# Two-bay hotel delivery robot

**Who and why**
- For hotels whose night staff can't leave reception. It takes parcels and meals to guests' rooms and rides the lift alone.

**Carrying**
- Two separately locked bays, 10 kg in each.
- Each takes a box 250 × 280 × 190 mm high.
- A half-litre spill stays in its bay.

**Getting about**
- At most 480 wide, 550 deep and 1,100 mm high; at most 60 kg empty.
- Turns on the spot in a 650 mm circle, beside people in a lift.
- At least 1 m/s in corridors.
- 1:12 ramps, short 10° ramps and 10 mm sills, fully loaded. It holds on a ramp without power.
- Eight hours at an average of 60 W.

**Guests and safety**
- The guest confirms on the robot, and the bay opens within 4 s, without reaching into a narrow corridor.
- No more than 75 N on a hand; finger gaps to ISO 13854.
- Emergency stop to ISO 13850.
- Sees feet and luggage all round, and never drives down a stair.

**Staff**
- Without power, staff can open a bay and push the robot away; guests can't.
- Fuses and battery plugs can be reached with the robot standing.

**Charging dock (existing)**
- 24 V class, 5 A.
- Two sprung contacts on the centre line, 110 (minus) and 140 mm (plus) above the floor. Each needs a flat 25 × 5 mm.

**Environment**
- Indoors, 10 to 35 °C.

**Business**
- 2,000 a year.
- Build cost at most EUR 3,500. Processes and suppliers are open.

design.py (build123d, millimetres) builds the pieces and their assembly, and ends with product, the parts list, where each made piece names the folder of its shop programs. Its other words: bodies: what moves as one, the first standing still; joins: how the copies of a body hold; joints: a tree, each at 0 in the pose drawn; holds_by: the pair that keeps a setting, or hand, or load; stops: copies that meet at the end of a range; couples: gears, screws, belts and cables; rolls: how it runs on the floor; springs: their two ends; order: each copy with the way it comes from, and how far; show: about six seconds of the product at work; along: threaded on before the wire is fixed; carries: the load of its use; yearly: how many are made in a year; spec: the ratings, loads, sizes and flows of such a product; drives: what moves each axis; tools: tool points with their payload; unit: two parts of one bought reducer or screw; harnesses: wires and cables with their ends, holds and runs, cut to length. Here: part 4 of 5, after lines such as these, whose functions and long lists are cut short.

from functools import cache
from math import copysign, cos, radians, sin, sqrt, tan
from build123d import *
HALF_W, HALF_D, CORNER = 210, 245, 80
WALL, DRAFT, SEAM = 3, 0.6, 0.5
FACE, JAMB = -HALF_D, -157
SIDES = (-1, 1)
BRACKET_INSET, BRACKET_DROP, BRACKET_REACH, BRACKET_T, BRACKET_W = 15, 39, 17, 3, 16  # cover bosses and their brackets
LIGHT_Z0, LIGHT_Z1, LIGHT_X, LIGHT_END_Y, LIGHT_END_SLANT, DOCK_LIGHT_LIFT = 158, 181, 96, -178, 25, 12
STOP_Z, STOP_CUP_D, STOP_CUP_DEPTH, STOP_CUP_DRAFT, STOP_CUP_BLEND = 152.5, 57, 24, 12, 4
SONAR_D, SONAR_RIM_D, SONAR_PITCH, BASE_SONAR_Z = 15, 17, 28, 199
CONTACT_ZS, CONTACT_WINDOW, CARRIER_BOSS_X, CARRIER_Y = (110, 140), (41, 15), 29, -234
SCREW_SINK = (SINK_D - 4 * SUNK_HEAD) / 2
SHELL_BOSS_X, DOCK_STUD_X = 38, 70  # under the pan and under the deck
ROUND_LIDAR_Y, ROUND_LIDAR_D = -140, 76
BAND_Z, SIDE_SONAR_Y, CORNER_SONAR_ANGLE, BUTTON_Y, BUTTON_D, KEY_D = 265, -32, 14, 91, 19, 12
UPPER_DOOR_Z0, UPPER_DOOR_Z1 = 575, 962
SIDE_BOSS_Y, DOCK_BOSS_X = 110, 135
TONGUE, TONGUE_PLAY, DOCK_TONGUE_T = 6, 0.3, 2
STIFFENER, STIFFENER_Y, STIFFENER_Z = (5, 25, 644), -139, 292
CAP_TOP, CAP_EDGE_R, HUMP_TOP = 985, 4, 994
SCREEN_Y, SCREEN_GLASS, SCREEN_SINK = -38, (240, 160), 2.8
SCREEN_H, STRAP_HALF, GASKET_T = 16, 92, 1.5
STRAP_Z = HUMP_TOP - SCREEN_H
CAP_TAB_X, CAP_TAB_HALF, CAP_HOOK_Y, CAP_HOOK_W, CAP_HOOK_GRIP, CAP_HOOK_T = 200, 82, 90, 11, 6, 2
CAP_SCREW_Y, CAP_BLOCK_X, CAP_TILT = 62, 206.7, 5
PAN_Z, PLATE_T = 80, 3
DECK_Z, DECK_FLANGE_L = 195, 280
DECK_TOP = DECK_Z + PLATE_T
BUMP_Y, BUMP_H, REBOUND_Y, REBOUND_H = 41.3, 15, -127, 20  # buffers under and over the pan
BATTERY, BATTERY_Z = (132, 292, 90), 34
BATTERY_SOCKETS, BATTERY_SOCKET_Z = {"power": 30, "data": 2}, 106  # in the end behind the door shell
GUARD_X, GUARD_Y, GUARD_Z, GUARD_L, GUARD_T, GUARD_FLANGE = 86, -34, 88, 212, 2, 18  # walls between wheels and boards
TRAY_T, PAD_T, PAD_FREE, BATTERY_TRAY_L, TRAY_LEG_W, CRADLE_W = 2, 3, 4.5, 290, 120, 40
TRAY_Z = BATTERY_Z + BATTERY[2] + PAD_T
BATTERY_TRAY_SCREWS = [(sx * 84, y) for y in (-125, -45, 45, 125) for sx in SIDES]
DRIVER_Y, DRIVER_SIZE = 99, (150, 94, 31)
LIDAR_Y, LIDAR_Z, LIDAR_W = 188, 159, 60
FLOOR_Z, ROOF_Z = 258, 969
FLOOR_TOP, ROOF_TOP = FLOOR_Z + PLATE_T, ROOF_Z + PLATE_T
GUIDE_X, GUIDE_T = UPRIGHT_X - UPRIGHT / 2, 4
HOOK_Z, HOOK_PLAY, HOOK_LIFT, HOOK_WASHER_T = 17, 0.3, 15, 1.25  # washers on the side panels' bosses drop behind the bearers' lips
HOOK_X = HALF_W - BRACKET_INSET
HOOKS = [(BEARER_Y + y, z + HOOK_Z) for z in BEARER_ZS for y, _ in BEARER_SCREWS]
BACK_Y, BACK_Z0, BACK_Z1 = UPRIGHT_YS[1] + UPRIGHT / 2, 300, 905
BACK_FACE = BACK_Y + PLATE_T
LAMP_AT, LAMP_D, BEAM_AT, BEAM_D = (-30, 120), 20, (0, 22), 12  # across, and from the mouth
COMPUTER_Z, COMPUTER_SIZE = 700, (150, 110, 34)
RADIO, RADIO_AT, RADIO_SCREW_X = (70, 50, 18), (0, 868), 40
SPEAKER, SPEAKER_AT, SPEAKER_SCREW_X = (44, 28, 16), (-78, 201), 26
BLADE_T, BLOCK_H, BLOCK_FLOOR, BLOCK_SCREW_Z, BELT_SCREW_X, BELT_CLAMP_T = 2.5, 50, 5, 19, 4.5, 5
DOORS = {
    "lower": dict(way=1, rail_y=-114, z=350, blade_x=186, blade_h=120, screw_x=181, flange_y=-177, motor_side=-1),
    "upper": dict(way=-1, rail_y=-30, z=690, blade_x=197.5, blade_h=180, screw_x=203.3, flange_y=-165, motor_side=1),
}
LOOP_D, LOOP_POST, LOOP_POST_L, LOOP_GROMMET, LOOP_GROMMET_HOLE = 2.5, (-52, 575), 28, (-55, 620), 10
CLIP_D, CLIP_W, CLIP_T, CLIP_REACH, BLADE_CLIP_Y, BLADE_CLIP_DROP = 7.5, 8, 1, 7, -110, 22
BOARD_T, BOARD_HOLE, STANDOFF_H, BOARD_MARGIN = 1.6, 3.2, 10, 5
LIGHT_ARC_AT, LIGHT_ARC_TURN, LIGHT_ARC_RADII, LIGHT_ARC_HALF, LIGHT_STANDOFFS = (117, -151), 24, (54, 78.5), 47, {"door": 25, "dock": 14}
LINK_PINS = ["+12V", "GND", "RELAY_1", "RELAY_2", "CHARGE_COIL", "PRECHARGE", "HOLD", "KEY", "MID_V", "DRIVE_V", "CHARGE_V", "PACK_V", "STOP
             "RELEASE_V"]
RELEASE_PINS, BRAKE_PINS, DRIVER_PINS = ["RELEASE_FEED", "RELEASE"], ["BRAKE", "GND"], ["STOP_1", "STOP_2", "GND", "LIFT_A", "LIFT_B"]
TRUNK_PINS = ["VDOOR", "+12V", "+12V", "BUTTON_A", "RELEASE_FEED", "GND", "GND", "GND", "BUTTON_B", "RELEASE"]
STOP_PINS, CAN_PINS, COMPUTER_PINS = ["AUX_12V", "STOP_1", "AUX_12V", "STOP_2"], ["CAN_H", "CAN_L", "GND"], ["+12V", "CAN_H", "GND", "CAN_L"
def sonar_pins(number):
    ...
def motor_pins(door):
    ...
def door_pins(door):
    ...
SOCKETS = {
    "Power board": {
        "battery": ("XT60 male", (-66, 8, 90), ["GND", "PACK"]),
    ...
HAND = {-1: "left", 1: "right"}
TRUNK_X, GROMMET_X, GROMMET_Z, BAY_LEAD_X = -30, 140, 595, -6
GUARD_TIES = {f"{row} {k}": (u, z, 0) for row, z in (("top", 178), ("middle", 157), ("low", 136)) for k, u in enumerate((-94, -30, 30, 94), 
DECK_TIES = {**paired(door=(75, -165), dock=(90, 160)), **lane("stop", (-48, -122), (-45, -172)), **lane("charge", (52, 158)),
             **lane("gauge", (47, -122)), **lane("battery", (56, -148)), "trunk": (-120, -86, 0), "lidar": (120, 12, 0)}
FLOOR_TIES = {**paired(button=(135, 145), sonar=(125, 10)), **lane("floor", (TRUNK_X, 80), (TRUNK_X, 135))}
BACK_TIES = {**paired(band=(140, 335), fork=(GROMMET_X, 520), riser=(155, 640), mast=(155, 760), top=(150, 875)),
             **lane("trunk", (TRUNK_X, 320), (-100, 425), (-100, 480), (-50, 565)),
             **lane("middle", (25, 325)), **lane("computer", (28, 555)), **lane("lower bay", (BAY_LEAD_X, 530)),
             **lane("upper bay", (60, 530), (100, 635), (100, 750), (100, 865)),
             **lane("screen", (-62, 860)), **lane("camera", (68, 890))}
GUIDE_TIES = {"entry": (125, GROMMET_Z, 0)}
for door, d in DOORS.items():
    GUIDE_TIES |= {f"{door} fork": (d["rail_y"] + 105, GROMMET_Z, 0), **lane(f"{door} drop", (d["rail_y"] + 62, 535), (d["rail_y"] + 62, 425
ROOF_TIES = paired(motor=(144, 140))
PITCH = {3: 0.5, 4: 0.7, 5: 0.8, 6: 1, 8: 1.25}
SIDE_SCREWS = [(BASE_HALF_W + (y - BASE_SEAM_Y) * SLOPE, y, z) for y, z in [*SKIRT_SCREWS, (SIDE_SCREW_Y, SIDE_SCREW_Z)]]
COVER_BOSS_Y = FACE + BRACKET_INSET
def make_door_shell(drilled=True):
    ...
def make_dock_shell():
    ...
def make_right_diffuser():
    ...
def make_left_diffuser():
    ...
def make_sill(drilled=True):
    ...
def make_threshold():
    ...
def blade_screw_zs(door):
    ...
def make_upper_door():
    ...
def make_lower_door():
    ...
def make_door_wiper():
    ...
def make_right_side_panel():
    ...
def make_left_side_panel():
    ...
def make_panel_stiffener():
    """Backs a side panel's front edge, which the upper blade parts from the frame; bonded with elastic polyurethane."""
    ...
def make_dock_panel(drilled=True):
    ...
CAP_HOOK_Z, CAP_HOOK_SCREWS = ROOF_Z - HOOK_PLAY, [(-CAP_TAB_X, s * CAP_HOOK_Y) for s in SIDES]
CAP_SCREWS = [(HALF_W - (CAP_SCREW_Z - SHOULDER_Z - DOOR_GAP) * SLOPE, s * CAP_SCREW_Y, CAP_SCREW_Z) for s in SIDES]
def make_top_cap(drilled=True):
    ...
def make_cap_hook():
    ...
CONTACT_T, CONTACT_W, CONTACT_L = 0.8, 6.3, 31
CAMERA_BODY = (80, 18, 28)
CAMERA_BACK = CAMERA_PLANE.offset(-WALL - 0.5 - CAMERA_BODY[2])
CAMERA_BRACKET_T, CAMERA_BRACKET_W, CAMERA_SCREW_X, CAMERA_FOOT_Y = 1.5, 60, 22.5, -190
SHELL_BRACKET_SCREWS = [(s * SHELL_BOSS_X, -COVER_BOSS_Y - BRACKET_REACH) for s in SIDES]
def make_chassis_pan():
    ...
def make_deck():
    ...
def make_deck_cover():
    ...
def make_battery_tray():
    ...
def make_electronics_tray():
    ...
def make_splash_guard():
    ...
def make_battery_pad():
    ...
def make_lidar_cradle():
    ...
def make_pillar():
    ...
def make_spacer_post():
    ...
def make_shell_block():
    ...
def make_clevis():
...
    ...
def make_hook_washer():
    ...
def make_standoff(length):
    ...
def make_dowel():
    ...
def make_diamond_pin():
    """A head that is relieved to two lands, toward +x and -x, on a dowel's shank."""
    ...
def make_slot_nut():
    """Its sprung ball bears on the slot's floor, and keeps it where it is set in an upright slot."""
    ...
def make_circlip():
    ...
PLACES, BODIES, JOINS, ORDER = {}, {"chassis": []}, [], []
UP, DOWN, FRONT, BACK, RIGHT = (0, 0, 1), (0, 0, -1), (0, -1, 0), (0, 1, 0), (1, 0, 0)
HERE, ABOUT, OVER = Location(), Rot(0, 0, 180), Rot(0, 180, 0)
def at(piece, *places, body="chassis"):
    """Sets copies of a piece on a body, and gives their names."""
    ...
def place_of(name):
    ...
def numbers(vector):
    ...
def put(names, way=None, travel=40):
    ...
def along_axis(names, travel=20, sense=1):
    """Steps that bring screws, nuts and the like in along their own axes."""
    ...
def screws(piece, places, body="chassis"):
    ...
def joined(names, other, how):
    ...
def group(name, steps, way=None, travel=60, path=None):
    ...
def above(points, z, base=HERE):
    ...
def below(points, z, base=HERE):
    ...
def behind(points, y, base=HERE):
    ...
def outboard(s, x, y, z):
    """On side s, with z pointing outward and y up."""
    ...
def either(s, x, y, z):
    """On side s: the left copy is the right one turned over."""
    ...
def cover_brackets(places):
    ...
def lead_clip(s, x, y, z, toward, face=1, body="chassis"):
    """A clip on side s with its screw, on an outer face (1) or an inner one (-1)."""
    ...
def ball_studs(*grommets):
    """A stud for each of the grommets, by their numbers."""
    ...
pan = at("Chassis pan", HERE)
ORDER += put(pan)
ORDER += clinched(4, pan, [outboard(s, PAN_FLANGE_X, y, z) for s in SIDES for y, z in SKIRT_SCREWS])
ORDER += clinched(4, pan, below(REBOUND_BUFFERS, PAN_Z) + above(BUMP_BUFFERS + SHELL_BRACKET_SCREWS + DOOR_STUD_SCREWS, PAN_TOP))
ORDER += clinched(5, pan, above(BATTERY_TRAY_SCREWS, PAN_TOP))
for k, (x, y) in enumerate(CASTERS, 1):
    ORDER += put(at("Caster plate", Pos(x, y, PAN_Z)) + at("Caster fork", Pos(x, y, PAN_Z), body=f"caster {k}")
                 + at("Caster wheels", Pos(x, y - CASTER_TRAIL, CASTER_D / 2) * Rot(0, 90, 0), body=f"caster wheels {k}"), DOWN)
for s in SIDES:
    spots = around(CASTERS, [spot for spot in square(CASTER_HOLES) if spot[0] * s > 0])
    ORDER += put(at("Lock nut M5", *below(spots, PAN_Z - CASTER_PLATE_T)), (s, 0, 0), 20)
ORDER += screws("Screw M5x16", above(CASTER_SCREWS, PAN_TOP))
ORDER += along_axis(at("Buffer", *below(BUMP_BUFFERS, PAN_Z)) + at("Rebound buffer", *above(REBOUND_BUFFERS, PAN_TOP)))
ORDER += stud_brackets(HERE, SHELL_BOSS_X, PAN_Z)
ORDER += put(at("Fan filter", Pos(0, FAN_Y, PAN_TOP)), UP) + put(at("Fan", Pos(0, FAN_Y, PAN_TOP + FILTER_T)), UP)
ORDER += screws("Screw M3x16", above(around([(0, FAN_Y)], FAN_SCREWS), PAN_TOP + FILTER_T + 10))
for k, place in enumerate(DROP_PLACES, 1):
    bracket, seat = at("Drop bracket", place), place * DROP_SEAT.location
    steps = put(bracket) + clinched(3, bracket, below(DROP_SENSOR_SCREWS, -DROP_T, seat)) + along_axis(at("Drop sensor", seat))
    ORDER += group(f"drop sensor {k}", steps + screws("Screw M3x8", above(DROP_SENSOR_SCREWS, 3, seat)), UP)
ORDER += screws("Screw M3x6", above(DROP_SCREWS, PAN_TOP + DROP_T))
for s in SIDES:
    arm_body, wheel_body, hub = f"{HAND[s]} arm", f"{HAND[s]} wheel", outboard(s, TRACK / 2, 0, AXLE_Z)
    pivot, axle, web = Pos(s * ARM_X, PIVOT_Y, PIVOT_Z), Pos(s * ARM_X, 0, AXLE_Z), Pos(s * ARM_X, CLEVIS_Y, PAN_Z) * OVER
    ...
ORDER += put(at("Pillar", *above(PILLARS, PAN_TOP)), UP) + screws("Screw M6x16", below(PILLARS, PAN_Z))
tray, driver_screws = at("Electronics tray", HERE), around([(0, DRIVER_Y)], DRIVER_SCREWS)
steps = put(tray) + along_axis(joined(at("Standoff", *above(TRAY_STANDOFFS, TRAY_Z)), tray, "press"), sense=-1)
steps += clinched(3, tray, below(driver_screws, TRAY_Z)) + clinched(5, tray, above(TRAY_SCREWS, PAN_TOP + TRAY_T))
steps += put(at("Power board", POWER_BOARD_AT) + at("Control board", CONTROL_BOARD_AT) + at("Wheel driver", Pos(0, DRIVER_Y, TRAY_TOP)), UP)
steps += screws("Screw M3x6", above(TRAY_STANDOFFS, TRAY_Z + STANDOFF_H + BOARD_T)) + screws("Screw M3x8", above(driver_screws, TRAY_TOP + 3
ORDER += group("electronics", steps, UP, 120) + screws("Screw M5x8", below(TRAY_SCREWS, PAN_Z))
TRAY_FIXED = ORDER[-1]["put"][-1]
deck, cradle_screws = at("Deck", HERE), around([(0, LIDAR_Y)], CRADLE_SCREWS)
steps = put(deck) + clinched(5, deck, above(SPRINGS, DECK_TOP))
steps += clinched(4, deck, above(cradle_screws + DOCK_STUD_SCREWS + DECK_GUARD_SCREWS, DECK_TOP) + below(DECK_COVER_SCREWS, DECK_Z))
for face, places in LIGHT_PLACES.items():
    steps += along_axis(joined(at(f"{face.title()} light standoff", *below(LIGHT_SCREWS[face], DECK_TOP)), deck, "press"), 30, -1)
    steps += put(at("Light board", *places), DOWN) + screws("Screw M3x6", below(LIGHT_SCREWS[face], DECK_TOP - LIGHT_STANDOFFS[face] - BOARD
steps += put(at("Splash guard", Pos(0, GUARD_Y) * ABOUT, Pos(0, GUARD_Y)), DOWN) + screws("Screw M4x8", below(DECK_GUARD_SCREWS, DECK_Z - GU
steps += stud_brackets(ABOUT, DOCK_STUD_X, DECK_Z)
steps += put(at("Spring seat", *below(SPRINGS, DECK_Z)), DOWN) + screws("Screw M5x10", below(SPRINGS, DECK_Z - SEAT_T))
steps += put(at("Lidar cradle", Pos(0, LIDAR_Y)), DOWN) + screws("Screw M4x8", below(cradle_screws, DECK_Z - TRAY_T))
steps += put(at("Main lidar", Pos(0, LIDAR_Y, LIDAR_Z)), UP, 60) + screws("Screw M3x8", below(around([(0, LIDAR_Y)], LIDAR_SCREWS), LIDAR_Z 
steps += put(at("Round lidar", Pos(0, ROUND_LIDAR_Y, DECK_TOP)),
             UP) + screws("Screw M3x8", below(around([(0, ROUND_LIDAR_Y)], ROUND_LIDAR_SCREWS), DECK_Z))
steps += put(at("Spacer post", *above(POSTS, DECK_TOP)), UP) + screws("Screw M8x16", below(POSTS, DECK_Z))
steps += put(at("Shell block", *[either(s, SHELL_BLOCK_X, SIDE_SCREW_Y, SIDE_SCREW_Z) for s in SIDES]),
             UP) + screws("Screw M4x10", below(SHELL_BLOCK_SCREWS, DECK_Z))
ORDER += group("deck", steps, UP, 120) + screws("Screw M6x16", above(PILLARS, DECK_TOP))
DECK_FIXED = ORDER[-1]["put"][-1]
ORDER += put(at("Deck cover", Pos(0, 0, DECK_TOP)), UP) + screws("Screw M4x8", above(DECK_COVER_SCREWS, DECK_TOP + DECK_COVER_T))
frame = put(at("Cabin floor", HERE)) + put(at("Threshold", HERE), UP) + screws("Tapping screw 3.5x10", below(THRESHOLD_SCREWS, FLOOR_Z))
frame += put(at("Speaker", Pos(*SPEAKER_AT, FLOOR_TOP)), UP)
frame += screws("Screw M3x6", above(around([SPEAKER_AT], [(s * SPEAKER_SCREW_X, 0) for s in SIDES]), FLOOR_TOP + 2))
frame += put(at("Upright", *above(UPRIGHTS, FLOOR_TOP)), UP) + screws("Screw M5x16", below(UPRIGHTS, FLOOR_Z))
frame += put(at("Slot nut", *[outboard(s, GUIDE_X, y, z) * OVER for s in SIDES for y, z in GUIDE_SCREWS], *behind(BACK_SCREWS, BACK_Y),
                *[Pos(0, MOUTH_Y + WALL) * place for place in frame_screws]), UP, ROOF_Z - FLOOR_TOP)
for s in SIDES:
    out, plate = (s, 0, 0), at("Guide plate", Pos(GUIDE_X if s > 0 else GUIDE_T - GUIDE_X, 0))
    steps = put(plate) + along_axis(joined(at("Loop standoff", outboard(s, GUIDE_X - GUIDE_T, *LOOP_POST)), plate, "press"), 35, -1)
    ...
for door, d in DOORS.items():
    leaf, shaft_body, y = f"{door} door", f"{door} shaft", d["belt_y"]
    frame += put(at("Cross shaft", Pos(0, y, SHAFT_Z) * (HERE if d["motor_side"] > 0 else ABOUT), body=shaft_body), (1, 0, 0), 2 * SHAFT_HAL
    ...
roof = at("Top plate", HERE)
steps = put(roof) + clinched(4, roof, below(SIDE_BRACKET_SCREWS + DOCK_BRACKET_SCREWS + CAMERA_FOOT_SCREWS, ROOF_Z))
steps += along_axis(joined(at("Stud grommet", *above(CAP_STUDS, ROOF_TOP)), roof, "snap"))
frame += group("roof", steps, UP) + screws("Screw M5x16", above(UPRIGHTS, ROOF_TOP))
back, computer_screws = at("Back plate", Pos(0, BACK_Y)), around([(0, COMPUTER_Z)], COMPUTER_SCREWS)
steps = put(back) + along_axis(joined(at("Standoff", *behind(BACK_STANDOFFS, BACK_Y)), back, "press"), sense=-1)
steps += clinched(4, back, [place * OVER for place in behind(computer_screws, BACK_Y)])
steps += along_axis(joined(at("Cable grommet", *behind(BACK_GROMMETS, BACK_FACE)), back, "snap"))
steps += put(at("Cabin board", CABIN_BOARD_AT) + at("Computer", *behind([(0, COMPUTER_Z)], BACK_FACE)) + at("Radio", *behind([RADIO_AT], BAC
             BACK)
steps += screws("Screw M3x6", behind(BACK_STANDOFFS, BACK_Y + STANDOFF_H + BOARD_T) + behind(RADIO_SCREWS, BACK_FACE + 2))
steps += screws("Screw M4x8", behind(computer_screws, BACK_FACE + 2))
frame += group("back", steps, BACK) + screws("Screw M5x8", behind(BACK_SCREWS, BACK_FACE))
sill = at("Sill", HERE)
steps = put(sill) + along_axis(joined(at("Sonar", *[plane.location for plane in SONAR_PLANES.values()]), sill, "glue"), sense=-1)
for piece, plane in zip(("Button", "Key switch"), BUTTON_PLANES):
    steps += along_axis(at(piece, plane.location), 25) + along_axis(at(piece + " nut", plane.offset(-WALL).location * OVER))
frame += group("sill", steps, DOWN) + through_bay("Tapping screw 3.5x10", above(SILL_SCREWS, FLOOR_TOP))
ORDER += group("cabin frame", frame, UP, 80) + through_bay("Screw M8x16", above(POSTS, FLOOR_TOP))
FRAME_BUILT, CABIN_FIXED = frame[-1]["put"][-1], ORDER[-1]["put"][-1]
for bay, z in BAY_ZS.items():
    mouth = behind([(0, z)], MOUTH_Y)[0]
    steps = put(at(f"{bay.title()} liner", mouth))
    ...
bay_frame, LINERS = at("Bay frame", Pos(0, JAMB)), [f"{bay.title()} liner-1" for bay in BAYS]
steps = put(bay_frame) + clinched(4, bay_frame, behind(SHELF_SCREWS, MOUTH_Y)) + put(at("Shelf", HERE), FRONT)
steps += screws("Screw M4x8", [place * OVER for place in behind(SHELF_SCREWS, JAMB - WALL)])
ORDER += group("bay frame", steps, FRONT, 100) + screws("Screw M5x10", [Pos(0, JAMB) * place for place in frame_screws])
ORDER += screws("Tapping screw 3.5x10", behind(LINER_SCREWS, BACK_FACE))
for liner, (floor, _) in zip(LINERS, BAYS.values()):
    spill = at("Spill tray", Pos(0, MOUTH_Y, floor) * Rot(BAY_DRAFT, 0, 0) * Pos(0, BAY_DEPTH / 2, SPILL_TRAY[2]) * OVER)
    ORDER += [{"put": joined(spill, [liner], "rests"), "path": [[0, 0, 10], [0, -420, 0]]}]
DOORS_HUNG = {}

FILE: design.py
for door, d in DOORS.items():
    leaf = f"{door} door"
    panel = at(f"{door.title()} door", HERE, body=leaf)
    steps = put(panel) + put(joined(at(f"{door.title()} door edge", HERE, body=leaf), panel, "glue"), BACK)
    if door == "upper":
        steps += put(joined(at("Door wiper", *behind([(0, UPPER_DOOR_Z0 + 4.5)], FACE + WALL), body=leaf), panel, "glue"), BACK)
    blades = [either(s, d["blade_x"], d["rail_y"], d["z"]) for s in SIDES]
    steps += put(at(f"{door.title()} blade", *blades, body=leaf), BACK)
    steps += screws("Tapping screw 2.9x13", behind([(s * d["screw_x"], d["z"] + z) for s in SIDES for z in blade_screw_zs(door)],
                                                   d["flange_y"] + BLADE_T), leaf)
    # The clips lie between the tracks of the two blades: the upper one goes in with its door, the lower one after it.
    if door == "upper":
        steps += lead_clip(d["motor_side"], d["blade_x"], BLADE_CLIP_Y, d["clip_z"], BACK, -1, leaf)
    ORDER += group(leaf, steps, FRONT, 240)
    ORDER += screws("Screw M4x10", [place * outboard(1, BLADE_T, 0, k * BLOCK_SCREW_Z) for place in blades for k in SIDES], leaf)
    if door == "lower":
        ORDER += lead_clip(d["motor_side"], d["blade_x"] + BLADE_T, BLADE_CLIP_Y, d["clip_z"], BACK, 1, leaf)
    DOORS_HUNG[door] = ORDER[-1]["put"][-1]

# ---- The battery goes in from underneath, on its tray. It has no lead of its own: its two plugs go in from the door face.
steps = put(at("Battery tray", HERE)) + put(at("Battery", Pos(0, 0, BATTERY_Z)), UP, 60)
steps += put(joined(at("Battery pad", Pos(0, 0, TRAY_Z - PAD_T)), ["Battery-1"], "glue"), UP)
ORDER += group("battery", steps, DOWN, 130) + screws("Screw M5x8", below(BATTERY_TRAY_SCREWS, PAN_Z - TRAY_T))


# ---- Covers
def base_shell(piece, turn, lift):
    """A base shell with its diffusers."""
    shell, lights = at(piece, turn), turn * Pos(0, 0, lift)
    return put(shell) + put(joined(at("Left diffuser", lights) + at("Right diffuser", lights), shell, "glue"), -Plane(turn).y_dir)


# The door shell is the service cover: it comes off with the robot standing, by its six side screws, and uncovers battery plugs and fuses.
STOP_AT = Pos(0, FACE + STOP_CUP_DEPTH, STOP_Z) * Rot(90, 0, 0)
steps = base_shell("Door shell", HERE, 0)
steps += along_axis(at("Stop switch", STOP_AT) + at("Stop knob", STOP_AT, body="stop knob"),
                    60) + along_axis(at("Stop nut", STOP_AT * Pos(0, 0, -WALL) * OVER), 35)
steps += along_axis(joined(at("Sonar", Pos(0, FACE, BASE_SONAR_Z) * Rot(90, 0, 0)), ["Door shell-1"], "glue"), sense=-1)
ORDER += group("door shell", steps + ball_studs(1, 2), FRONT, 320)
ORDER += screws("Countersunk screw M4x10", [outboard(s, x - SCREW_SINK, y, z) for s in SIDES for x, y, z in SIDE_SCREWS])

CARRIER_AT = behind([(0, sum(CONTACT_ZS) / 2)], -CARRIER_Y)[0]
steps = base_shell("Dock shell", ABOUT, DOCK_LIGHT_LIFT) + put(at("Contact carrier", CARRIER_AT), FRONT)
steps += screws("Tapping screw 3.5x10", below([(s * CARRIER_BOSS_X, 0) for s in SIDES], -CARRIER_T, CARRIER_AT))
steps += along_axis(joined(at("Charging strip", *above(CARRIER_PADS, CARRIER_RISE + CONTACT_T, CARRIER_AT)), ["Contact carrier-1"], "stake"))
steps += cover_brackets(above([(s * SHELL_BOSS_X, COVER_BOSS_Y) for s in SIDES], PAN_Z - BRACKET_T, ABOUT))
ORDER += group("dock shell", steps + ball_studs(3, 4), BACK, 200) + screws("Screw M4x10", below(SHELL_BRACKET_SCREWS, PAN_Z - BRACKET_T))

for s in SIDES:
    panel, hooks = at(f"{HAND[s].title()} side panel", HERE), [outboard(s, HOOK_X, y, z) * OVER for y, z in HOOKS]
    stiffener = at("Panel stiffener", Pos(s * (HALF_W - WALL - STIFFENER[0] / 2), STIFFENER_Y, STIFFENER_Z))
    steps = put(panel) + put(joined(stiffener, panel, "glue"), (-s, 0, 0))
    steps += along_axis(at("Hook washer", *hooks)) + screws("Tapping screw 3.5x10", [hook * Pos(0, 0, HOOK_WASHER_T) for hook in hooks])
    steps += cover_brackets([Pos(s * HOOK_X, k * SIDE_BOSS_Y, ROOF_TOP) * Rot(0, 0, s * 90) for k in SIDES])
    ORDER += group(f"{HAND[s]} panel", steps, path=[[0, 0, HOOK_LIFT], [s * 60, 0, 0]])
steps = put(at("Dock panel", ABOUT)) + cover_brackets(above([(s * DOCK_BOSS_X, COVER_BOSS_Y) for s in SIDES], ROOF_TOP, ABOUT))
ORDER += group("dock panel", steps, path=[[0, 0, TONGUE + 2], [0, 100, 0]])
ORDER += screws("Screw M4x10", above(SIDE_BRACKET_SCREWS + DOCK_BRACKET_SCREWS, ROOF_TOP + BRACKET_T))

CAMERA_AT = ABOUT * CAMERA_BACK.location
steps = put(at("Camera bracket", ABOUT)) + along_axis(at("Depth camera", CAMERA_AT))
steps += screws("Screw M3x6", below([(s * CAMERA_SCREW_X, 0) for s in SIDES], -CAMERA_BRACKET_T, CAMERA_AT))
ORDER += group("camera", steps, UP) + screws("Screw M4x8", above(CAMERA_FOOT_SCREWS, ROOF_TOP + CAMERA_BRACKET_T))

SCREEN_AT, cap = Pos(0, SCREEN_Y, STRAP_Z), at("Top cap", HERE)
steps = put(cap) + put(joined(at("Screen gasket", Pos(0, SCREEN_Y, HUMP_TOP - SCREEN_SINK)), cap, "glue"), UP) + put(at("Touch screen", SCREEN_AT),
                                                                                                                     UP)
steps += put(at("Screen strap", SCREEN_AT * Pos(0, 0, -STRAP_T)), DOWN)
steps += screws("Tapping screw 3.5x10", below([(0, s * STRAP_HALF) for s in SIDES], -STRAP_T, SCREEN_AT))
steps += screws("Screw M4x8", below([(0, s * SCREEN_SCREW_Y) for s in SIDES], -STRAP_T, SCREEN_AT))
steps += put(at("Cap hook", Pos(0, 0, CAP_HOOK_Z - CAP_HOOK_T)), DOWN)
steps += screws("Tapping screw 3.5x10", below(CAP_HOOK_SCREWS, CAP_HOOK_Z - CAP_HOOK_T))
ORDER += put(at("Shell block", *[Pos(CAP_BLOCK_X, y, z) for _, y, z in CAP_SCREWS]), RIGHT) + screws("Screw M4x10", above(CAP_BLOCK_SCREWS, ROOF_TOP))
# The doors' thumb wheels and the screws of the cabin's panels lie under the cap. With its two security screws out, its right edge
# lifts off the studs, and it slides to the left off its hook.
ORDER += group("cap", steps + ball_studs(5, 6), path=[[-CAP_HOOK_GRIP - 3, 0, 0], [0, 0, 60]])
ORDER[-1]["turn"] = {"at": [CAP_HOOK_GRIP - CAP_TAB_X - 2, 0, ROOF_Z], "axis": FRONT, "angle": CAP_TILT}
ORDER += along_axis(at("Security screw", *[outboard(1, x - SCREW_SINK, y, z) for x, y, z in CAP_SCREWS]), 13)


# ======== Wiring
# Rails
#   PACK     25.6 V, 20 A fuse    battery, by the battery lead (AWG12, 21 A), whose plug in the pack is the isolator; charged at 5 A through
#                                 strips, charge lead, blocking diode, relay K3 and a 7.5 A fuse. With K3 open the dock feeds the converter only
#   VDRIVE   25.6 V, 14 A at most through the stop relays K1 and K2 in series, precharged through K4, by the drive supply to the wheel driver;
#                                 that limits what it draws, so its 2 x 15 A in the phases come at low speed only
#   BRAKE    25.6 V, 2 A fuses    by the change-over relay K5: from VDRIVE while the driver asks for it, and else from the release key switch,
#                                 which pack or charging strips feed ahead of every relay and controller
#   VDOOR    25.6 V, 3 A fuse     from VDRIVE, by the trunk to the door bridges
#   +12V     12 V, 4 A            converter on the power board: computer, both controllers, coil of K3
#   AUX_12V  12 V, fused          3 A on the power board: stop circuit, main lidar; 1 A there for the control board
#                                 with lights and fan, ahead of the board link; 1 A on the cabin board: lamps, end switches
#   +5V      5 V, 1 A             a converter on the control and cabin boards: sonars, drop sensors, beams, door encoders; +3V3 from it
# One CAN bus runs from the wheel driver through both controllers to the computer; the two end units terminate it, and the pack is a stub.
# Loads and inputs
#   hub motors, Hall sensors, encoders       wheel driver, 2 x 15 A      wheel leads; commands by the drive bus
#   wheel brakes, on without power           power board, 2 x 0.4 A      wheel leads; release key switch by trunk and right band
#   door motors, encoders, end switches      cabin board, 2 x 0.7 A      door looms
#   safety edges, which reverse their door   cabin board                 door looms, by a hanging loop to each door
#   stop switch, two channels                wheel driver, power board   door shell lead, driver link; either channel brakes the wheels at once,
#                                                                        by a quick-stop input, and its relay cuts wheel and door power
#                                                                        after 1.0 s (stop category 1)
#   base sonar                               control board               door shell lead
#   pack's charge, current and temperature   CAN, at the control board   gauge lead
#   light bars, fan, drop sensors            control board               corner leads
#   band sonars, power button                cabin board                 bands, middle sonar lead
#   bay lamps, light beams                   cabin board                 bay looms
#   lidars, speaker, camera, screen, radio   computer                    trunk and USB cables
HARNESSES = []
COLOURS = {"GND": "black", "PACK": "red", "VDRIVE": "red", "VDOOR": "red", "CHARGE": "red", "+12V": "yellow"}
SIGNAL_COLOURS = ("white", "green", "blue", "grey", "brown", "violet")
CORE_COLOURS = ("white", "brown", "green", "yellow", "grey", "pink", "blue", "red", "black", "violet")  # DIN 47100
# Jacketed cables, by the mm2 of a core: they bear 1.6, 2.7 and 4.2 A
SENSOR_CABLE, CONTROL_CABLE, SUPPLY_CABLE = "0.08 cable", "0.14 cable", "0.25 cable"
BUS_CABLE = "0.14 screened cable"  # CAN pair and its ground
PLATES = {  # the copy, the face that the cables lie on, and its ties
    "left well": ("Splash guard-1", lambda u, v, h: (-GUARD_X - GUARD_T - h, GUARD_Y + u, v), GUARD_TIES),
    "right well": ("Splash guard-2", lambda u, v, h: (GUARD_X + GUARD_T + h, GUARD_Y + u, v), GUARD_TIES),
    "left guard": ("Splash guard-1", lambda u, v, h: (h - GUARD_X, GUARD_Y + u, v), GUARD_TIES),
    "right guard": ("Splash guard-2", lambda u, v, h: (GUARD_X - h, GUARD_Y + u, v), GUARD_TIES),
    "deck": ("Deck-1", lambda u, v, h: (u, v, DECK_Z - h), DECK_TIES),
    "deck top": ("Deck-1", lambda u, v, h: (u, v, DECK_TOP + h), DECK_TIES),
    "floor": ("Cabin floor-1", lambda u, v, h: (u, v, FLOOR_TOP + h), FLOOR_TIES),
    "back": ("Back plate-1", lambda u, v, h: (u, BACK_FACE + h, v), BACK_TIES),
    "roof": ("Top plate-1", lambda u, v, h: (u, v, ROOF_Z - h), ROOF_TIES),
    "left": ("Guide plate-1", lambda u, v, h: (GUIDE_T - GUIDE_X + h, u, v), GUIDE_TIES),
    "right": ("Guide plate-2", lambda u, v, h: (GUIDE_X - GUIDE_T - h, u, v), GUIDE_TIES),
}


def tied(plate, d, *names):
    """Ties that hold a bundle of diameter d on a plate."""
    copy, point, table = PLATES[plate]
    holds = {}
    for name in names:
        u, v, angle = table[name]
        along = Vector(point(cos(radians(angle)), sin(radians(angle)), 0)) - Vector(point(0, 0, 0))
        holds[name] = {"tie": copy, "at": numbers(point(u, v, d / 2 + 0.3)), "along": numbers(along)}
    return holds


def clipped(copy, **more):
    return {"by": copy, "at": numbers((place_of(copy) * Pos(*CLIP_EYE)).position), "along": UP, **more}


def socket(board, name, copy=1, **more):
    return {"board": f"{board}-{copy}", "ref": f"J{list(SOCKETS[board]).index(name) + 1}", **more}


def pins(board, name):
    return SOCKETS[board][name][2]


def end(copy, by, point, out, row, **more):
    """A plug or lead on a bought unit, in the unit's own coordinates."""
    own = Plane(place_of(copy))
    way = lambda v: numbers(own.from_local_coords(v) - own.origin)
    return {"on": copy, "by": by, "at": numbers(own.from_local_coords(point)), "out": way(out), "row": way(row), **more}

def inline(by, s, out, mates, **more):
    """Half of a plug pair that lies at the deck's edge on side s, where the cabin parts from the base."""
    return {"by": by, "at": [s * 180, -40, DECK_TOP + 9], "out": out, "row": RIGHT, "mates": mates, **more}


def sonar_plug(number):
    copy = f"Sonar-{number}"
    return end(copy, "JST PH 4", (0, 3 * Plane(place_of(copy)).y_dir.Z, -SONAR_DEPTH), DOWN, RIGHT)


def computer_plug(name):
    by, x, s = COMPUTER_SOCKETS[name]
    return end("Computer-1", by, (-x, s * (COMPUTER_SIZE[1] / 2 + 1), COMPUTER_SOCKET_H), (0, s, 0), RIGHT)


def battery_plug(name, by):
    return end("Battery-1", by, (BATTERY_SOCKETS[name], BATTERY_MOUTH_Y, BATTERY_SOCKET_Z - BATTERY_Z), FRONT, RIGHT, after="@battery")


def wires(start, nets, size, amps, **far_ends):
    """The pins of one housing, shared out in turn: so many to each far end."""
    far_pins = [f"{name}.{k + 1}" for name, count in far_ends.items() for k in range(count)]
    return [[net, f"{start}.{k + 1}", pin, f"{size} {COLOURS.get(net, SIGNAL_COLOURS[k % len(SIGNAL_COLOURS)])}", amps.get(net, 0.05)]
            for k, (net, pin) in enumerate(zip(nets, far_pins))]


def cable(sort, start, far_end, nets, amps, first=1, far_first=1):
    """A jacketed cable with a core for each net, from the first of its pins on at either end."""
    cores = [[net, str(first + k), str(far_first + k), CORE_COLOURS[k], amps.get(net, 0.05)] for k, net in enumerate(nets)]
    return {"kind": f"{len(nets)}x{sort}", "from": start, "to": far_end, "cores": cores}


def cables(start, nets, amps, **far_ends):
    """The pins of one housing, shared out in turn: a cable of so many cores and of that sort to each far end."""
    shared, pin = [], 0
    for name, (count, sort) in far_ends.items():
        shared.append(cable(sort, start, name, nets[pin:pin + count], amps, pin + 1))
        pin += count
    return shared


def harness(name, after, ends, holds, runs, wires=(), cables=()):
    HARNESSES.append({"name": name, "after": after, "ends": ends, "holds": holds, "runs": runs, "wires": list(wires), "cables": list(cables)})


def by_way_of(lengths):
    """Holds in turn, each with the free length before it."""
    return [step for hold, length in lengths.items() for step in (length, hold)]


def covered(cover, *via):
    return {"via": list(via), "cover": cover}


# ---- On the electronics tray
driver_top = {name: (x, y, DRIVER_SIZE[2]) for name, (x, y) in DRIVER_TOP_SOCKETS.items()}
harness("Drive bus", TRAY_FIXED, {"board": socket("Control board", "driver", keyed="by its length"),
                                  "driver": end("Wheel driver-1", "JST XH 3", driver_top["can"], UP, RIGHT)}, {},
        [covered("twisted", "board", 70, [18, 50, 180], "driver")], wires("board", CAN_PINS, "AWG24", {}, driver=3))
harness("Board link", TRAY_FIXED, {"power": socket("Power board", "link"), "control": socket("Control board", "link")}, {},
        [["power", 58, [-24, -26, 166], "control"]],
        wires("power", LINK_PINS, "AWG22", {"+12V": 0.4, "GND": 0.65, "RELAY_1": 0.12, "RELAY_2": 0.12}, control=len(LINK_PINS)))
harness("Driver link", TRAY_FIXED,
        {"board": socket("Power board", "driver"), "driver": end("Wheel driver-1", "JST XH 5", driver_top["link"], UP, RIGHT)},
        {}, [["board", 135, [-8, 10, 182], "driver"]], cables=[cable(SUPPLY_CABLE, "board", "driver", DRIVER_PINS, {})])

# ---- Through the deck's hatch
harness("Battery lead", DECK_FIXED, {"board": socket("Power board", "battery"), "pack": battery_plug("power", "XT60")},
        tied("deck", 10.5, "battery 1"), [["board", 72, "battery 1", 140, [50, -185, 165], [38, -188, 122], "pack"]],
        wires("board", pins("Power board", "battery"), "AWG12 silicone", {"GND": 17, "PACK": 17}, pack=2))
harness("Gauge lead", DECK_FIXED, {"board": socket("Control board", "battery", keyed="by its length"), "pack": battery_plug("data", "JST XH 3")},
        tied("deck", 4, "gauge 1"), [["board", 140, "gauge 1", 148, [28, -165, 175], [10, -180, 130], "pack"]],
        cables=[cable(BUS_CABLE, "board", "pack", CAN_PINS, {})])
harness("Drive supply", DECK_FIXED, {"board": socket("Power board", "drive"), "driver": end("Wheel driver-1", "XT60", driver_top["power"], UP, RIGHT)},
        tied("left guard", 9.2, "top 3"), [["board", 115, "top 3", 98, "driver"]],
        wires("board", pins("Power board", "drive"), "AWG12 silicone", {"GND": 13.3, "VDRIVE": 13.3}, driver=2))
for k, s in enumerate(SIDES, 1):
    plugs = {name: end("Wheel driver-1", by, (s * DRIVER_SIDE_X, DRIVER_SIDE_SOCKETS[name], DRIVER_SIDE_Z), (s, 0, 0), BACK)
             for name, by in (("phases", "MR30"), ("encoder", "JST PH 7"))}
    plugs["brake"] = socket("Power board", f"{HAND[s]} brake", keyed="by its length")
    feedback = ["+5V", "HALL_U", "HALL_V", "HALL_W", "COUNT_A", "COUNT_B", "GND"]
    amps = {**dict.fromkeys("UVW", 6.3), **dict.fromkeys(BRAKE_PINS, 0.4)}
    harness(f"{HAND[s].title()} wheel lead", DECK_FIXED,
            {"motor": end(f"Hub stator-{k}", "mould", (0, LEAD_RISE, AXLE_END + 5), BACK, RIGHT), **plugs},
            {**tied(f"{HAND[s]} well", 9.3, "middle 4"), **tied(f"{HAND[s]} guard", 3.5, "low 3")},
            [covered("braid", "motor", 122, [s * 101, 8, 140], [s * 96, 34, 158], "middle 4"), ["middle 4", 95, [s * 100, 115, 150], "phases"],
             ["middle 4", 80, [s * 94, 104, 150], "encoder"], ["middle 4", 135, [s * 87, 86, 148], [s * 80, 60, 139], "low 3", 80, "brake"]],
            wires("motor", "UVW", "AWG16 silicone", amps, phases=3),
            [cable("0.08 robot cable", "motor", "encoder", feedback, amps, 4), cable("0.14 robot cable", "motor", "brake", BRAKE_PINS, amps, 11)])
# The stop switch has solder lugs and a short tail with the plug; the plug stands at its back
# The service loop lets the door shell come right off and stand before the robot while its two plugs are mated.
loop = [[-60, -200, 168], [-100, -194, 135], [-135, -172, 118], [-128, -145, 112], [-95, -155, 120]]
harness("Door shell lead", DECK_FIXED,
        {"power": socket("Power board", "stop"), "control": socket("Control board", "sonar"), "sonar": sonar_plug(6),
         "switch": end("Stop switch-1", "JST XH 4", (0, 0, STOP_BACK), DOWN, RIGHT)},
        {**tied("deck", 8.7, "stop 1", "stop 2"), "fork": {"at": [-55, -162, 145], "along": [3, 0, 2]}},
        [["power", 105, "stop 1"], ["control", 135, "stop 1"], covered("braid", "stop 1", 51, "stop 2", 255, *loop, "fork"), ["fork", 75, "switch"],
         ["fork", 115, [-18, -180, 178], [-4, -202, 190], "sonar"]],
        cables=[cable(SUPPLY_CABLE, "power", "switch", STOP_PINS, dict.fromkeys(STOP_PINS, 0.12)),
                cable(SENSOR_CABLE, "control", "sonar", sonar_pins(6), {})])
tabs = {name: end(f"Charging strip-{k}", "spade 6.3", ((CONTACT_T - CONTACT_L) / 2, 0, -17), DOWN, BACK)
        for k, name in enumerate(("minus", "plus"), 1)}
harness("Charge lead", DECK_FIXED, {"board": socket("Power board", "charge"), **tabs, "feed": socket("Power board", "lidar"),
                                    "lidar": end("Main lidar-1", "JST XH 2", (16, -LIDAR_W / 2, 20), FRONT, RIGHT)},
        {**tied("right guard", 6.6, "top 3", "top 4"), **tied("deck", 4, "charge 1")},
        [["board", 90, "top 3", 65, "top 4", 110, "charge 1", 245, [70, 185, 168], [110, 185, 135], [75, 165, 125], [30, 175, 135], "plus"],
         ["charge 1", 250, [70, 185, 163], [110, 180, 125], [75, 165, 112], [30, 178, 110], "minus"], ["feed", 100, "top 3"], ["top 4", 130, "lidar"]],
        wires("board", pins("Power board", "charge"), "AWG18", {"CHARGE": 5, "GND": 5}, plus=1, minus=1),
        [cable(SUPPLY_CABLE, "feed", "lidar", pins("Power board", "lidar"), {"AUX_12V": 0.35, "GND": 0.35})])
# The guard's tie, and the lengths to it, to the deck's tie, and on to light and drop sensor
CORNER_WAYS = {"door": ("middle 2", 105, 115, 90, 115), "dock": ("middle 4", 60, 115, 70, 120)}
for k, (face, s) in enumerate(((face, s) for face in CORNER_WAYS for s in SIDES), 1):
    name, (tie, to_guard, to_deck, to_light, to_drop) = f"{HAND[s]} {face}", CORNER_WAYS[face]
    nets = [net + ">RETURN" * net.endswith("LIGHTS") for net in pins("Control board", name)]
    ends = {"board": socket("Control board", name, keyed="by its length"), "light": socket("Light board", "lead", k),
            "drop": end(f"Drop sensor-{k}", "JST PH 3", (0, 0, 12), UP, RIGHT)}
    runs = [["board", to_guard, tie, to_deck, name, to_light, "light"], [name, to_drop, "drop"]]
    leads = {"light": (2, SENSOR_CABLE), "drop": (3, SENSOR_CABLE)}
    if "FAN" in nets:
        leads["fan"] = (2, SENSOR_CABLE)
        ends["fan"] = end("Fan-1", "lead", (20, -8, 5), RIGHT, BACK)
        runs.append([name, 150, "fan"])
    harness(f"{name.capitalize()} corner", DECK_FIXED, ends, {**tied(f"{HAND[s]} guard", 7, tie), **tied("deck", 7.5, name)}, runs,
            cables=cables("board", nets, {"AUX_12V": 0.1, "FAN": 0.1}, **leads))

# ---- In the cabin frame
harness("Middle sonar lead", FRAME_BUILT, {"board": socket("Cabin board", "middle sonar"), "sonar": sonar_plug(3)}, tied("back", 3.3, "middle 1"),
        [["board", 55, "middle 1", 85, "sonar"]], cables=[cable(SENSOR_CABLE, "board", "sonar", sonar_pins(3), {})])
harness("Computer supply", FRAME_BUILT, {"board": socket("Cabin board", "computer"), "computer": computer_plug("supply")},
        tied("back", 6.2, "computer 1"), [["board", 80, "computer 1", 82, "computer"]],
        cables=[cable("0.5 screened cable", "board", "computer", COMPUTER_PINS, {"+12V": 2.4, "GND": 2.4})])
harness("Radio cable", FRAME_BUILT, {"computer": computer_plug("radio"),
                                     "radio": end("Radio-1", "micro USB", (0, -RADIO[1] / 2, RADIO[2] / 2), FRONT, RIGHT)}, {},
        [["computer", 45, "radio"]], cables=[{"kind": "USB cable", "d": 3.5, "from": "computer", "to": "radio", "amps": 0.4}])
for k, (door, d) in enumerate(DOORS.items(), 1):
    s = d["motor_side"]
    hand, band, fork = HAND[s], f"{HAND[s]} band", f"{HAND[s]} fork"
    ends = {"board": socket("Cabin board", band, keyed="by its length"), "side": sonar_plug(3 + 2 * s), "corner": sonar_plug(3 + s),
            "button": end(("Button-1", "Key switch-1")[k - 1], "lead", (0, 0, -BUTTON_LENGTH), DOWN, RIGHT)}
    holds = {**tied("back", 7, band), **tied("floor", 6.8, f"{hand} button"), **tied("floor", 3.3, f"{hand} sonar")}
    runs = [["board", 105, band, 100, f"{hand} button", 137, f"{hand} sonar", 92, [s * 150, SIDE_SONAR_Y, 267], "side"], [band, 90, "corner"],
            [f"{hand} button", 90, [s * 152, BUTTON_Y + 12, 266], "button"]]
    harness(band.capitalize(), FRAME_BUILT, ends, holds, runs,
            cables=cables("board", pins("Cabin board", band), dict.fromkeys(RELEASE_PINS, 0.8),
                          side=(4, SENSOR_CABLE), corner=(4, SENSOR_CABLE), button=(2, CONTROL_CABLE)))
    switches = {name: end(f"End switch-{2 * k - 1 + j}", "lead", (-2.5, SWITCH_LENGTH, 0), BACK, UP) for j, name in enumerate(("low", "high"))}
    riser, drops = {f"{hand} riser": 126, f"{hand} mast": 122, f"{hand} top": 117}, {f"{door} drop 1": 85, f"{door} drop 2": 112}
    to_motor, to_fork, to_low, to_high = {"lower": (144, 136, 115, 90), "upper": (59, 51, 45, 150)}[door]
    mouth, hung = edge_socket(door), DOORS_HUNG[door]
    fixed, moving = clipped(f"Lead clip-{k}"), clipped(f"Lead clip-{k + 2}", after=hung)
    tapes = {name: {"by": "tape", "on": f"{door.title()} blade-{k}", "at": [mouth.X, y, d["z"] + (d["blade_h"] + LOOP_D) / 2], "along": FRONT,
                    "after": hung} for name, y in (("crest", JAMB + 25), ("slot", JAMB + 3))}
    loop = [[fixed["at"][0], y, min(fixed["at"][2], moving["at"][2]) - drop] for y, drop in ((-59, 20), (-81, 43), (-103, 20))]
    nets, amps = door_pins(door.upper()), dict.fromkeys(motor_pins(door.upper())[:2], 0.5)
    harness(f"{door.title()} door loom", FRAME_BUILT,
            {"board": socket("Cabin board", f"{door} door", keyed="by its length"), **switches,
             "motor": end(f"Door motor-{k}", "JST PH 6", (0, MOTOR_END, WORM_OFFSET), BACK, RIGHT),
             "edge": end(f"{door.title()} door edge-1", "JST GH 2", mouth, BACK, UP)},
            {**tied("back", 7.6, fork), **tied("back", 4.5, *riser), **tied("roof", 4.5, f"{hand} motor"),
             **tied(hand, 6, "entry", f"{door} fork", "lower fork"), **tied(hand, 3, *drops), "post": fixed, "blade": moving, **tapes},
            [["board", 110, fork, *by_way_of(riser), 125, [s * 147, BACK_FACE, 935], f"{hand} motor", to_motor, "motor"],
             [fork, 150, [s * GROMMET_X, BACK_FACE + 14, GROMMET_Z - 12], [s * GROMMET_X, BACK_Y, GROMMET_Z], "entry", to_fork, f"{door} fork",
              to_high, "high"],
             [f"{door} fork", *by_way_of(drops), to_low, "low"], *[["upper fork", 85, "lower fork"]] * (door == "upper"),
             covered("sleeve", "lower fork", 134, *([s * x, *LOOP_GROMMET] for x in (GUIDE_X - 12, GUIDE_X + 12)), "post", 300, *loop, "blade", 45,
                     "crest", 22, "slot"), ["slot", 11.7, "edge"]],
            wires("board", nets, "AWG26 flex", amps, motor=6, low=3, high=3, edge=2)[-2:],
            cables("board", nets, amps, motor=(6, CONTROL_CABLE), low=(3, SENSOR_CABLE), high=(3, SENSOR_CABLE)))

# ---- The trunk from the base to the cabin. It parts at two plug pairs on the deck's edges, and at the round lidar.
TRUNK_AMPS = {"VDOOR": 1, "+12V": 1.4, "GND": 1.3, **dict.fromkeys(RELEASE_PINS, 0.8)}
SOUND_AMPS = {"SOUND_A": 0.5, "SOUND_B": 0.5}


def trunk_cables(power, can):
    """From the two plugs on the boards to the pair's one housing."""
    return [cable("0.34 cable", power, "pair", TRUNK_PINS, TRUNK_AMPS), cable(BUS_CABLE, can, "pair", CAN_PINS, {}, far_first=len(TRUNK_PINS) + 1)]


harness("Base trunk", DECK_FIXED,
        {"power": socket("Power board", "trunk"), "control": socket("Control board", "trunk"),
         "pair": inline("Micro-Fit 2x7", -1, FRONT, "Trunk.pair")},
        tied("deck top", 11.4, "trunk"), [["power", 145, "trunk"], ["control", 215, "trunk"], ["trunk", 85, "pair"]],
        cables=trunk_cables("power", "control"))
harness("Lidar cable", DECK_FIXED,
        {"main": end("Main lidar-1", "RJ45", (-6, -LIDAR_W / 2, 20), FRONT, RIGHT), "pair": inline("RJ45", 1, BACK, "Trunk.main")},
        tied("deck top", 3.8, "lidar"), [["main", 220, [20, 40, 186], "lidar", 80, "pair"]],
        cables=[{"kind": "Cat6", "d": 3.8, "from": "main", "to": "pair", "amps": 0.05}])
harness("Trunk", FRAME_BUILT,
        {"pair": inline("Micro-Fit 2x7", -1, BACK, "Base trunk.pair", after=CABIN_FIXED),
         "main": inline("RJ45", 1, FRONT, "Lidar cable.pair", after=CABIN_FIXED),
         "round": end("Round lidar-1", "micro USB", (ROUND_LIDAR_D / 2, 0, 9), RIGHT, BACK, after=CABIN_FIXED),
         "speaker": end("Speaker-1", "lead", (16, 0, SPEAKER[2]), UP, BACK),
         "cabin": socket("Cabin board", "trunk"), "can": socket("Cabin board", "can"),
         "net": computer_plug("main lidar"), "usb": computer_plug("round lidar"), "sound": computer_plug("speaker")},
        {"waist": {"at": [TRUNK_X, 22, 252], "along": [0, 3, 2]}, **tied("floor", 12.4, "floor 1", "floor 2"), **tied("back", 12.4, "trunk 1"),
         **tied("back", 8.6, "trunk 2", "trunk 3", "trunk 4")},
        [covered("braid", "pair", 215, [-150, 0, 210], [-70, -22, 222], "waist"), ["round", 240, [85, -120, 207], [40, -60, 215], "waist"],
         ["main", 275, [150, -84, 208], "waist"],
         covered("braid", "waist", 61, "floor 1", 55.5, "floor 2", 91, "trunk 1"), ["speaker", 65, "trunk 1"], ["trunk 1", 54, "cabin"],
         ["trunk 1", 66, "can"],
         ["trunk 1", 135, "trunk 2", 55.5, "trunk 3", 105, "trunk 4", 61, "net"], ["trunk 4", 59, "usb"], ["trunk 4", 88, "sound"]],
        cables=[*trunk_cables("cabin", "can"), cable(SENSOR_CABLE, "sound", "speaker", list(SOUND_AMPS), SOUND_AMPS),
                {"kind": "Cat6", "d": 3.8, "from": "main", "to": "net", "amps": 0.05},
                {"kind": "USB cable", "d": 3.5, "from": "round", "to": "usb", "amps": 0.4}])

# ---- Bays and head
for k, (door, liner) in enumerate(zip(DOORS, LINERS), 1):
    way = dict(zip((name for name in BACK_TIES if name.startswith(f"{door} bay")), (61, 118, 117, 117)))
    x, (over, to_rear, to_fork) = BACK_TIES[list(way)[-1]][0], {"lower": (GROMMET_Z, 160, 101), "upper": (BACK_Z1 + 12, 119, 149)}[door]
    roof = Plane(place_of(liner) * ceiling(door).location).offset(-WALL - 3)
    tapes = {name: {"by": "tape", "on": liner, "at": numbers(roof.from_local_coords((-u, v))), "along": numbers(roof.y_dir)}
             for name, u, v in (("rear", x, 285), ("fork", 0, 185), ("front", 0, 70))}
    units = {name: end(f"{piece}-{k}", "lead", (0, 0, -LAMP_LENGTH), DOWN, RIGHT) for name, piece in (("lamp", "Bay lamp"), ("beam", "Light beam"))}
    runs = [["board", *by_way_of(way), to_rear, [x, BACK_FACE + 12, over - 12], [x, BACK_Y, over], "rear", to_fork, "fork", 84, "lamp"],
            ["fork", 116, "front", 67, "beam"]]
    harness(f"{door.title()} bay loom", f"@{door} bay", {"board": socket("Cabin board", f"{door} bay", keyed="by its length"), **units},
            {**tied("back", 6, *way), **tapes}, runs,
            cables=cables("board", pins("Cabin board", f"{door} bay"), {}, lamp=(2, SENSOR_CABLE), beam=(3, SENSOR_CABLE)))
harness("Camera cable", "@upper bay", {"computer": computer_plug("camera"),
                                       "camera": end("Depth camera-1", "USB-C", (-CAMERA_BODY[0] / 2, 0, CAMERA_BODY[2] / 2), (-1, 0, 0), UP)},
        tied("back", 3.5, "camera 1"), [["computer", 114, "camera 1", 145, [72, 180, 915], [95, 165, 950], [95, 210, 962], "camera"]],
        cables=[{"kind": "USB cable", "d": 3.5, "from": "computer", "to": "camera", "amps": 0.4}])
harness("Screen cable", "@upper bay", {"computer": computer_plug("screen"), "screen": end("Touch screen-1", "USB-C", SCREEN_PORT, BACK, RIGHT)},
        tied("back", 4, "screen 1"), [["computer", 88, "screen 1", 285, [-60, 165, 945], [-56, 85, 930], "screen"]],
        cables=[{"kind": "USB cable", "d": 4, "from": "computer", "to": "screen", "amps": 1}])


def copies(name, piece):
    return [place * piece for place in PLACES[name]]


if __name__ == "__main__":
    assembly = Compound(children=[
        *copies("Door shell", make_door_shell()),  # Door shell
        *copies("Dock shell", make_dock_shell()),  # Dock shell
        *copies("Left diffuser", make_left_diffuser()),  # Left diffuser
        *copies("Right diffuser", make_right_diffuser()),  # Right diffuser
        *copies("Sill", make_sill()),  # Sill
        *copies("Threshold", make_threshold()),  # Threshold
        *copies("Lower door", make_lower_door()),  # Lower door
        *copies("Upper door", make_upper_door()),  # Upper door
        *copies("Left side panel", make_left_side_panel()),  # Left side panel
        *copies("Right side panel", make_right_side_panel()),  # Right side panel
        *copies("Panel stiffener", make_panel_stiffener()),  # Panel stiffener
        *copies("Dock panel", make_dock_panel()),  # Dock panel
        *copies("Top cap", make_top_cap()),  # Top cap
        *copies("Cap hook", make_cap_hook()),  # Cap hook
        *copies("Lower liner", make_lower_liner()),  # Lower liner
        *copies("Upper liner", make_upper_liner()),  # Upper liner
        *copies("Shelf", make_shelf()),  # Shelf
        *copies("Spill tray", make_spill_tray()),  # Spill tray
        *copies("Contact carrier", make_contact_carrier()),  # Contact carrier
        *copies("Charging strip", make_charging_strip()),  # Charging strip
        *copies("Door wiper", make_door_wiper()),  # Door wiper
        *copies("Screen gasket", make_screen_gasket()),  # Screen gasket
        *copies("Battery pad", make_battery_pad()),  # Battery pad
        *copies("Chassis pan", make_chassis_pan()),  # Chassis pan
        *copies("Battery tray", make_battery_tray()),  # Battery tray
        *copies("Electronics tray", make_electronics_tray()),  # Electronics tray
        *copies("Lidar cradle", make_lidar_cradle()),  # Lidar cradle
        *copies("Deck", make_deck()),  # Deck
        *copies("Deck cover", make_deck_cover()),  # Deck cover
        *copies("Splash guard", make_splash_guard()),  # Splash guard
        *copies("Shell block", make_shell_block()),  # Shell block
        *copies("Pillar", make_pillar()),  # Pillar
        *copies("Spacer post", make_spacer_post()),  # Spacer post
        *copies("Clevis", make_clevis()),  # Clevis
        *copies("Swing arm", make_swing_arm()),  # Swing arm
        *copies("Pivot pin", make_pivot_pin()),  # Pivot pin
        *copies("Axle clamp", make_axle_clamp()),  # Axle clamp
        *copies("Rebound plate", make_rebound_plate()),  # Rebound plate
        *copies("Spring seat", make_spring_seat()),  # Spring seat

        *copies("Suspension spring", make_suspension_spring()),  # Suspension spring
        *copies("Cover bracket", make_cover_bracket()),  # Cover bracket
        *copies("Stud bracket", make_stud_bracket()),  # Stud bracket
        *copies("Drop bracket", make_drop_bracket()),  # Drop bracket
        *copies("Camera bracket", make_camera_bracket()),  # Camera bracket
        *copies("Screen strap", make_screen_strap()),  # Screen strap
        *copies("Upright", make_upright()),  # Upright
        *copies("Cabin floor", make_cabin_floor()),  # Cabin floor
        *copies("Top plate", make_top_plate()),  # Top plate
        *copies("Back plate", make_back_plate()),  # Back plate
        *copies("Guide plate", make_guide_plate()),  # Guide plate
        *copies("Bay frame", make_bay_frame()),  # Bay frame
        *copies("Lower block", make_lower_block()),  # Lower block
        *copies("Upper block", make_upper_block()),  # Upper block
        *copies("Lower blade", make_lower_blade()),  # Lower blade
        *copies("Upper blade", make_upper_blade()),  # Upper blade
        *copies("Belt clamp", make_belt_clamp()),  # Belt clamp
        *copies("Cross shaft", make_cross_shaft()),  # Cross shaft
        *copies("Idler sleeve", make_idler_sleeve()),  # Idler sleeve
        *copies("Panel bearer", make_panel_bearer()),  # Panel bearer
        *copies("Power board", make_power_board()),  # Power board
        *copies("Control board", make_control_board()),  # Control board
        *copies("Cabin board", make_cabin_board()),  # Cabin board
        *copies("Light board", make_light_board()),  # Light board
        *copies("Hub stator", make_hub_stator()),  # Hub stator
        *copies("Hub rotor", make_hub_rotor()),  # Hub rotor
        *copies("Brake magnet", make_brake_magnet()),  # Brake magnet
        *copies("Brake disc", make_brake_disc()),  # Brake disc
        *copies("Tyre", make_tyre()),  # Tyre
        *copies("Hub bearing inner", make_hub_bearing_inner()),  # Hub bearing inner
        *copies("Hub bearing outer", make_hub_bearing_outer()),  # Hub bearing outer
        *copies("Caster plate", make_caster_plate()),  # Caster plate
        *copies("Caster fork", make_caster_fork()),  # Caster fork
        *copies("Caster wheels", make_caster_wheels()),  # Caster wheels
        *copies("Pivot bush", make_pivot_bush()),  # Pivot bush
        *copies("Buffer", make_buffer(BUMP_H)),  # Buffer
        *copies("Rebound buffer", make_buffer(REBOUND_H)),  # Rebound buffer
        *copies("Battery", make_battery()),  # Battery
        *copies("Wheel driver", make_wheel_driver()),  # Wheel driver
        *copies("Main lidar", make_main_lidar()),  # Main lidar
        *copies("Round lidar", make_round_lidar()),  # Round lidar
        *copies("Sonar", make_sonar()),  # Sonar
        *copies("Drop sensor", make_drop_sensor()),  # Drop sensor
        *copies("Fan", make_fan()),  # Fan
        *copies("Fan filter", make_fan_filter()),  # Fan filter
        *copies("Stop switch", make_stop_switch()),  # Stop switch
        *copies("Stop knob", make_stop_knob()),  # Stop knob
        *copies("Stop nut", make_nut(22, 28, 5)),  # Stop nut
        *copies("Button", make_button()),  # Button
        *copies("Button nut", make_nut(BUTTON_D, 22, 3)),  # Button nut
        *copies("Key switch", make_key_switch()),  # Key switch
        *copies("Key switch nut", make_nut(KEY_D, 17, 3)),  # Key switch nut
        *copies("Bay lamp", make_bay_lamp()),  # Bay lamp
        *copies("Bay lamp nut", make_nut(LAMP_D, 27, 3)),  # Bay lamp nut
        *copies("Light beam", make_light_beam()),  # Light beam
        *copies("Light beam nut", make_nut(BEAM_D, 17, 3)),  # Light beam nut
        *copies("Lower door edge", make_lower_door_edge()),  # Lower door edge
        *copies("Upper door edge", make_upper_door_edge()),  # Upper door edge
        *copies("Lead clip", make_lead_clip()),  # Lead clip
        *copies("Lead grommet", make_lead_grommet()),  # Lead grommet
        *copies("Computer", make_computer()),  # Computer
        *copies("Radio", make_radio()),  # Radio
        *copies("Speaker", make_speaker()),  # Speaker
        *copies("Depth camera", make_depth_camera()),  # Depth camera
        *copies("Touch screen", make_touch_screen()),  # Touch screen
        *copies("Ball stud", make_ball_stud()),  # Ball stud
        *copies("Stud grommet", make_stud_grommet()),  # Stud grommet
        *copies("Cable grommet", make_cable_grommet()),  # Cable grommet
        *copies("Rail", make_rail()),  # Rail
        *copies("Carriage", make_carriage()),  # Carriage
        *copies("Rail stop", make_rail_stop()),  # Rail stop
        *copies("Door motor", make_door_motor()),  # Door motor
        *copies("Worm wheel", make_worm_wheel()),  # Worm wheel
        *copies("Worm", make_worm()),  # Worm
        *copies("Pulley", make_pulley()),  # Pulley
        *copies("Idler", make_idler()),  # Idler
        *copies("Belt", make_belt()),  # Belt
        *copies("Shaft bearing inner", make_shaft_bearing_inner()),  # Shaft bearing inner
        *copies("Shaft bearing outer", make_shaft_bearing_outer()),  # Shaft bearing outer
        *copies("End switch", make_end_switch()),  # End switch
        *copies("Slot nut", make_slot_nut()),  # Slot nut
        *copies("Wide washer", make_wide_washer()),  # Wide washer
        *copies("Hook washer", make_hook_washer()),  # Hook washer
        *copies("Clinch nut M3", make_clinch_nut(3)),  # Clinch nut M3
        *copies("Clinch nut M4", make_clinch_nut(4)),  # Clinch nut M4
        *copies("Clinch nut M5", make_clinch_nut(5)),  # Clinch nut M5
        *copies("Standoff", make_standoff(STANDOFF_H)),  # Standoff
        *copies("Door light standoff", make_standoff(LIGHT_STANDOFFS["door"])),  # Door light standoff
        *copies("Dock light standoff", make_standoff(LIGHT_STANDOFFS["dock"])),  # Dock light standoff
        *copies("Loop standoff", make_standoff(LOOP_POST_L)),  # Loop standoff
        *copies("Lock nut M5", make_lock_nut()),  # Lock nut M5
        *copies("Circlip", make_circlip()),  # Circlip
        *copies("Dowel", make_dowel()),  # Dowel
        *copies("Diamond pin", make_diamond_pin()),  # Diamond pin
        *copies("Screw M5x16", make_screw("ISO7380", 5, 16)),  # Screw M5x16
        *copies("Screw M5x10", make_screw("ISO7380", 5, 10)),  # Screw M5x10
        *copies("Screw M3x16", make_screw("ISO7380", 3, 16)),  # Screw M3x16
        *copies("Screw M3x6", make_screw("ISO7380", 3, 6)),  # Screw M3x6
        *copies("Cap screw M6x70", make_screw("ISO4762", 6, 70)),  # Cap screw M6x70
        *copies("Screw M6x16", make_screw("ISO7380", 6, 16)),  # Screw M6x16
        *copies("Screw M3x8", make_screw("ISO7380", 3, 8)),  # Screw M3x8
        *copies("Screw M5x8", make_screw("ISO7380", 5, 8)),  # Screw M5x8
        *copies("Screw M4x8", make_screw("ISO7380", 4, 8)),  # Screw M4x8
        *copies("Screw M8x16", make_screw("ISO7380", 8, 16)),  # Screw M8x16
        *copies("Screw M4x10", make_screw("ISO7380", 4, 10)),  # Screw M4x10
        *copies("Tapping screw 3.5x10", make_screw("TAPPING", 3.5, 10)),  # Tapping screw 3.5x10
        *copies("Cap screw M3x8", make_screw("ISO4762", 3, 8)),  # Cap screw M3x8
        *copies("Screw M4x12", make_screw("ISO7380", 4, 12)),  # Screw M4x12
        *copies("Screw M5x25", make_screw("ISO7380", 5, 25)),  # Screw M5x25
        *copies("Screw M4x6", make_screw("ISO7380", 4, 6)),  # Screw M4x6
        *copies("Set screw M4x5", make_screw("ISO4026", 4, 5)),  # Set screw M4x5
        *copies("Screw M3x10", make_screw("ISO7380", 3, 10)),  # Screw M3x10
        *copies("Tapping screw 2.9x13", make_screw("TAPPING", 2.9, 13)),  # Tapping screw 2.9x13
        *copies("Countersunk screw M4x10", make_screw("ISO10642", 4, 10)),  # Countersunk screw M4x10
        *copies("Security screw", make_security_screw()),  # Security screw
    ])


def made(name, material, finish, **more):
    return {name: {"folder": name.lower().replace(" ", "_"), "material": material, "finish": finish, **more}}


def unit(name, sold_as, material, finish, grams, threads=()):
    return {name: {"bought": sold_as, "material": material, "finish": finish, "grams": grams, **({"threads": list(threads)} if threads else {})}}


def thread(d, start, end, male=False, pitch=None):
    return {"male": male, "d": d, "pitch": pitch or PITCH[d], "from": list(start), "to": list(end)}


def with_nut(name, sold_as, finish, grams, d, length):
    return {**unit(name, sold_as, "PC", finish, grams, [thread(d, (0, 0, 0), (0, 0, -length), True, 1)]),
            **unit(name + " nut", f"panel nut M{d} x 1", "PA6", "black plastic", 2, [thread(d, (0, 0, 0), (0, 0, 3), pitch=1)])}


def hinge(name, on, point, axis=(1, 0, 0), **more):
    return {"name": name, "type": "hinge", "on": on, "moves": name, "at": list(point), "axis": list(axis), **more}


WHITE, BLACK, ALUMINIUM, ZINC = "#f3f4f6 paint", "black plastic", "aluminium", "zinc steel"
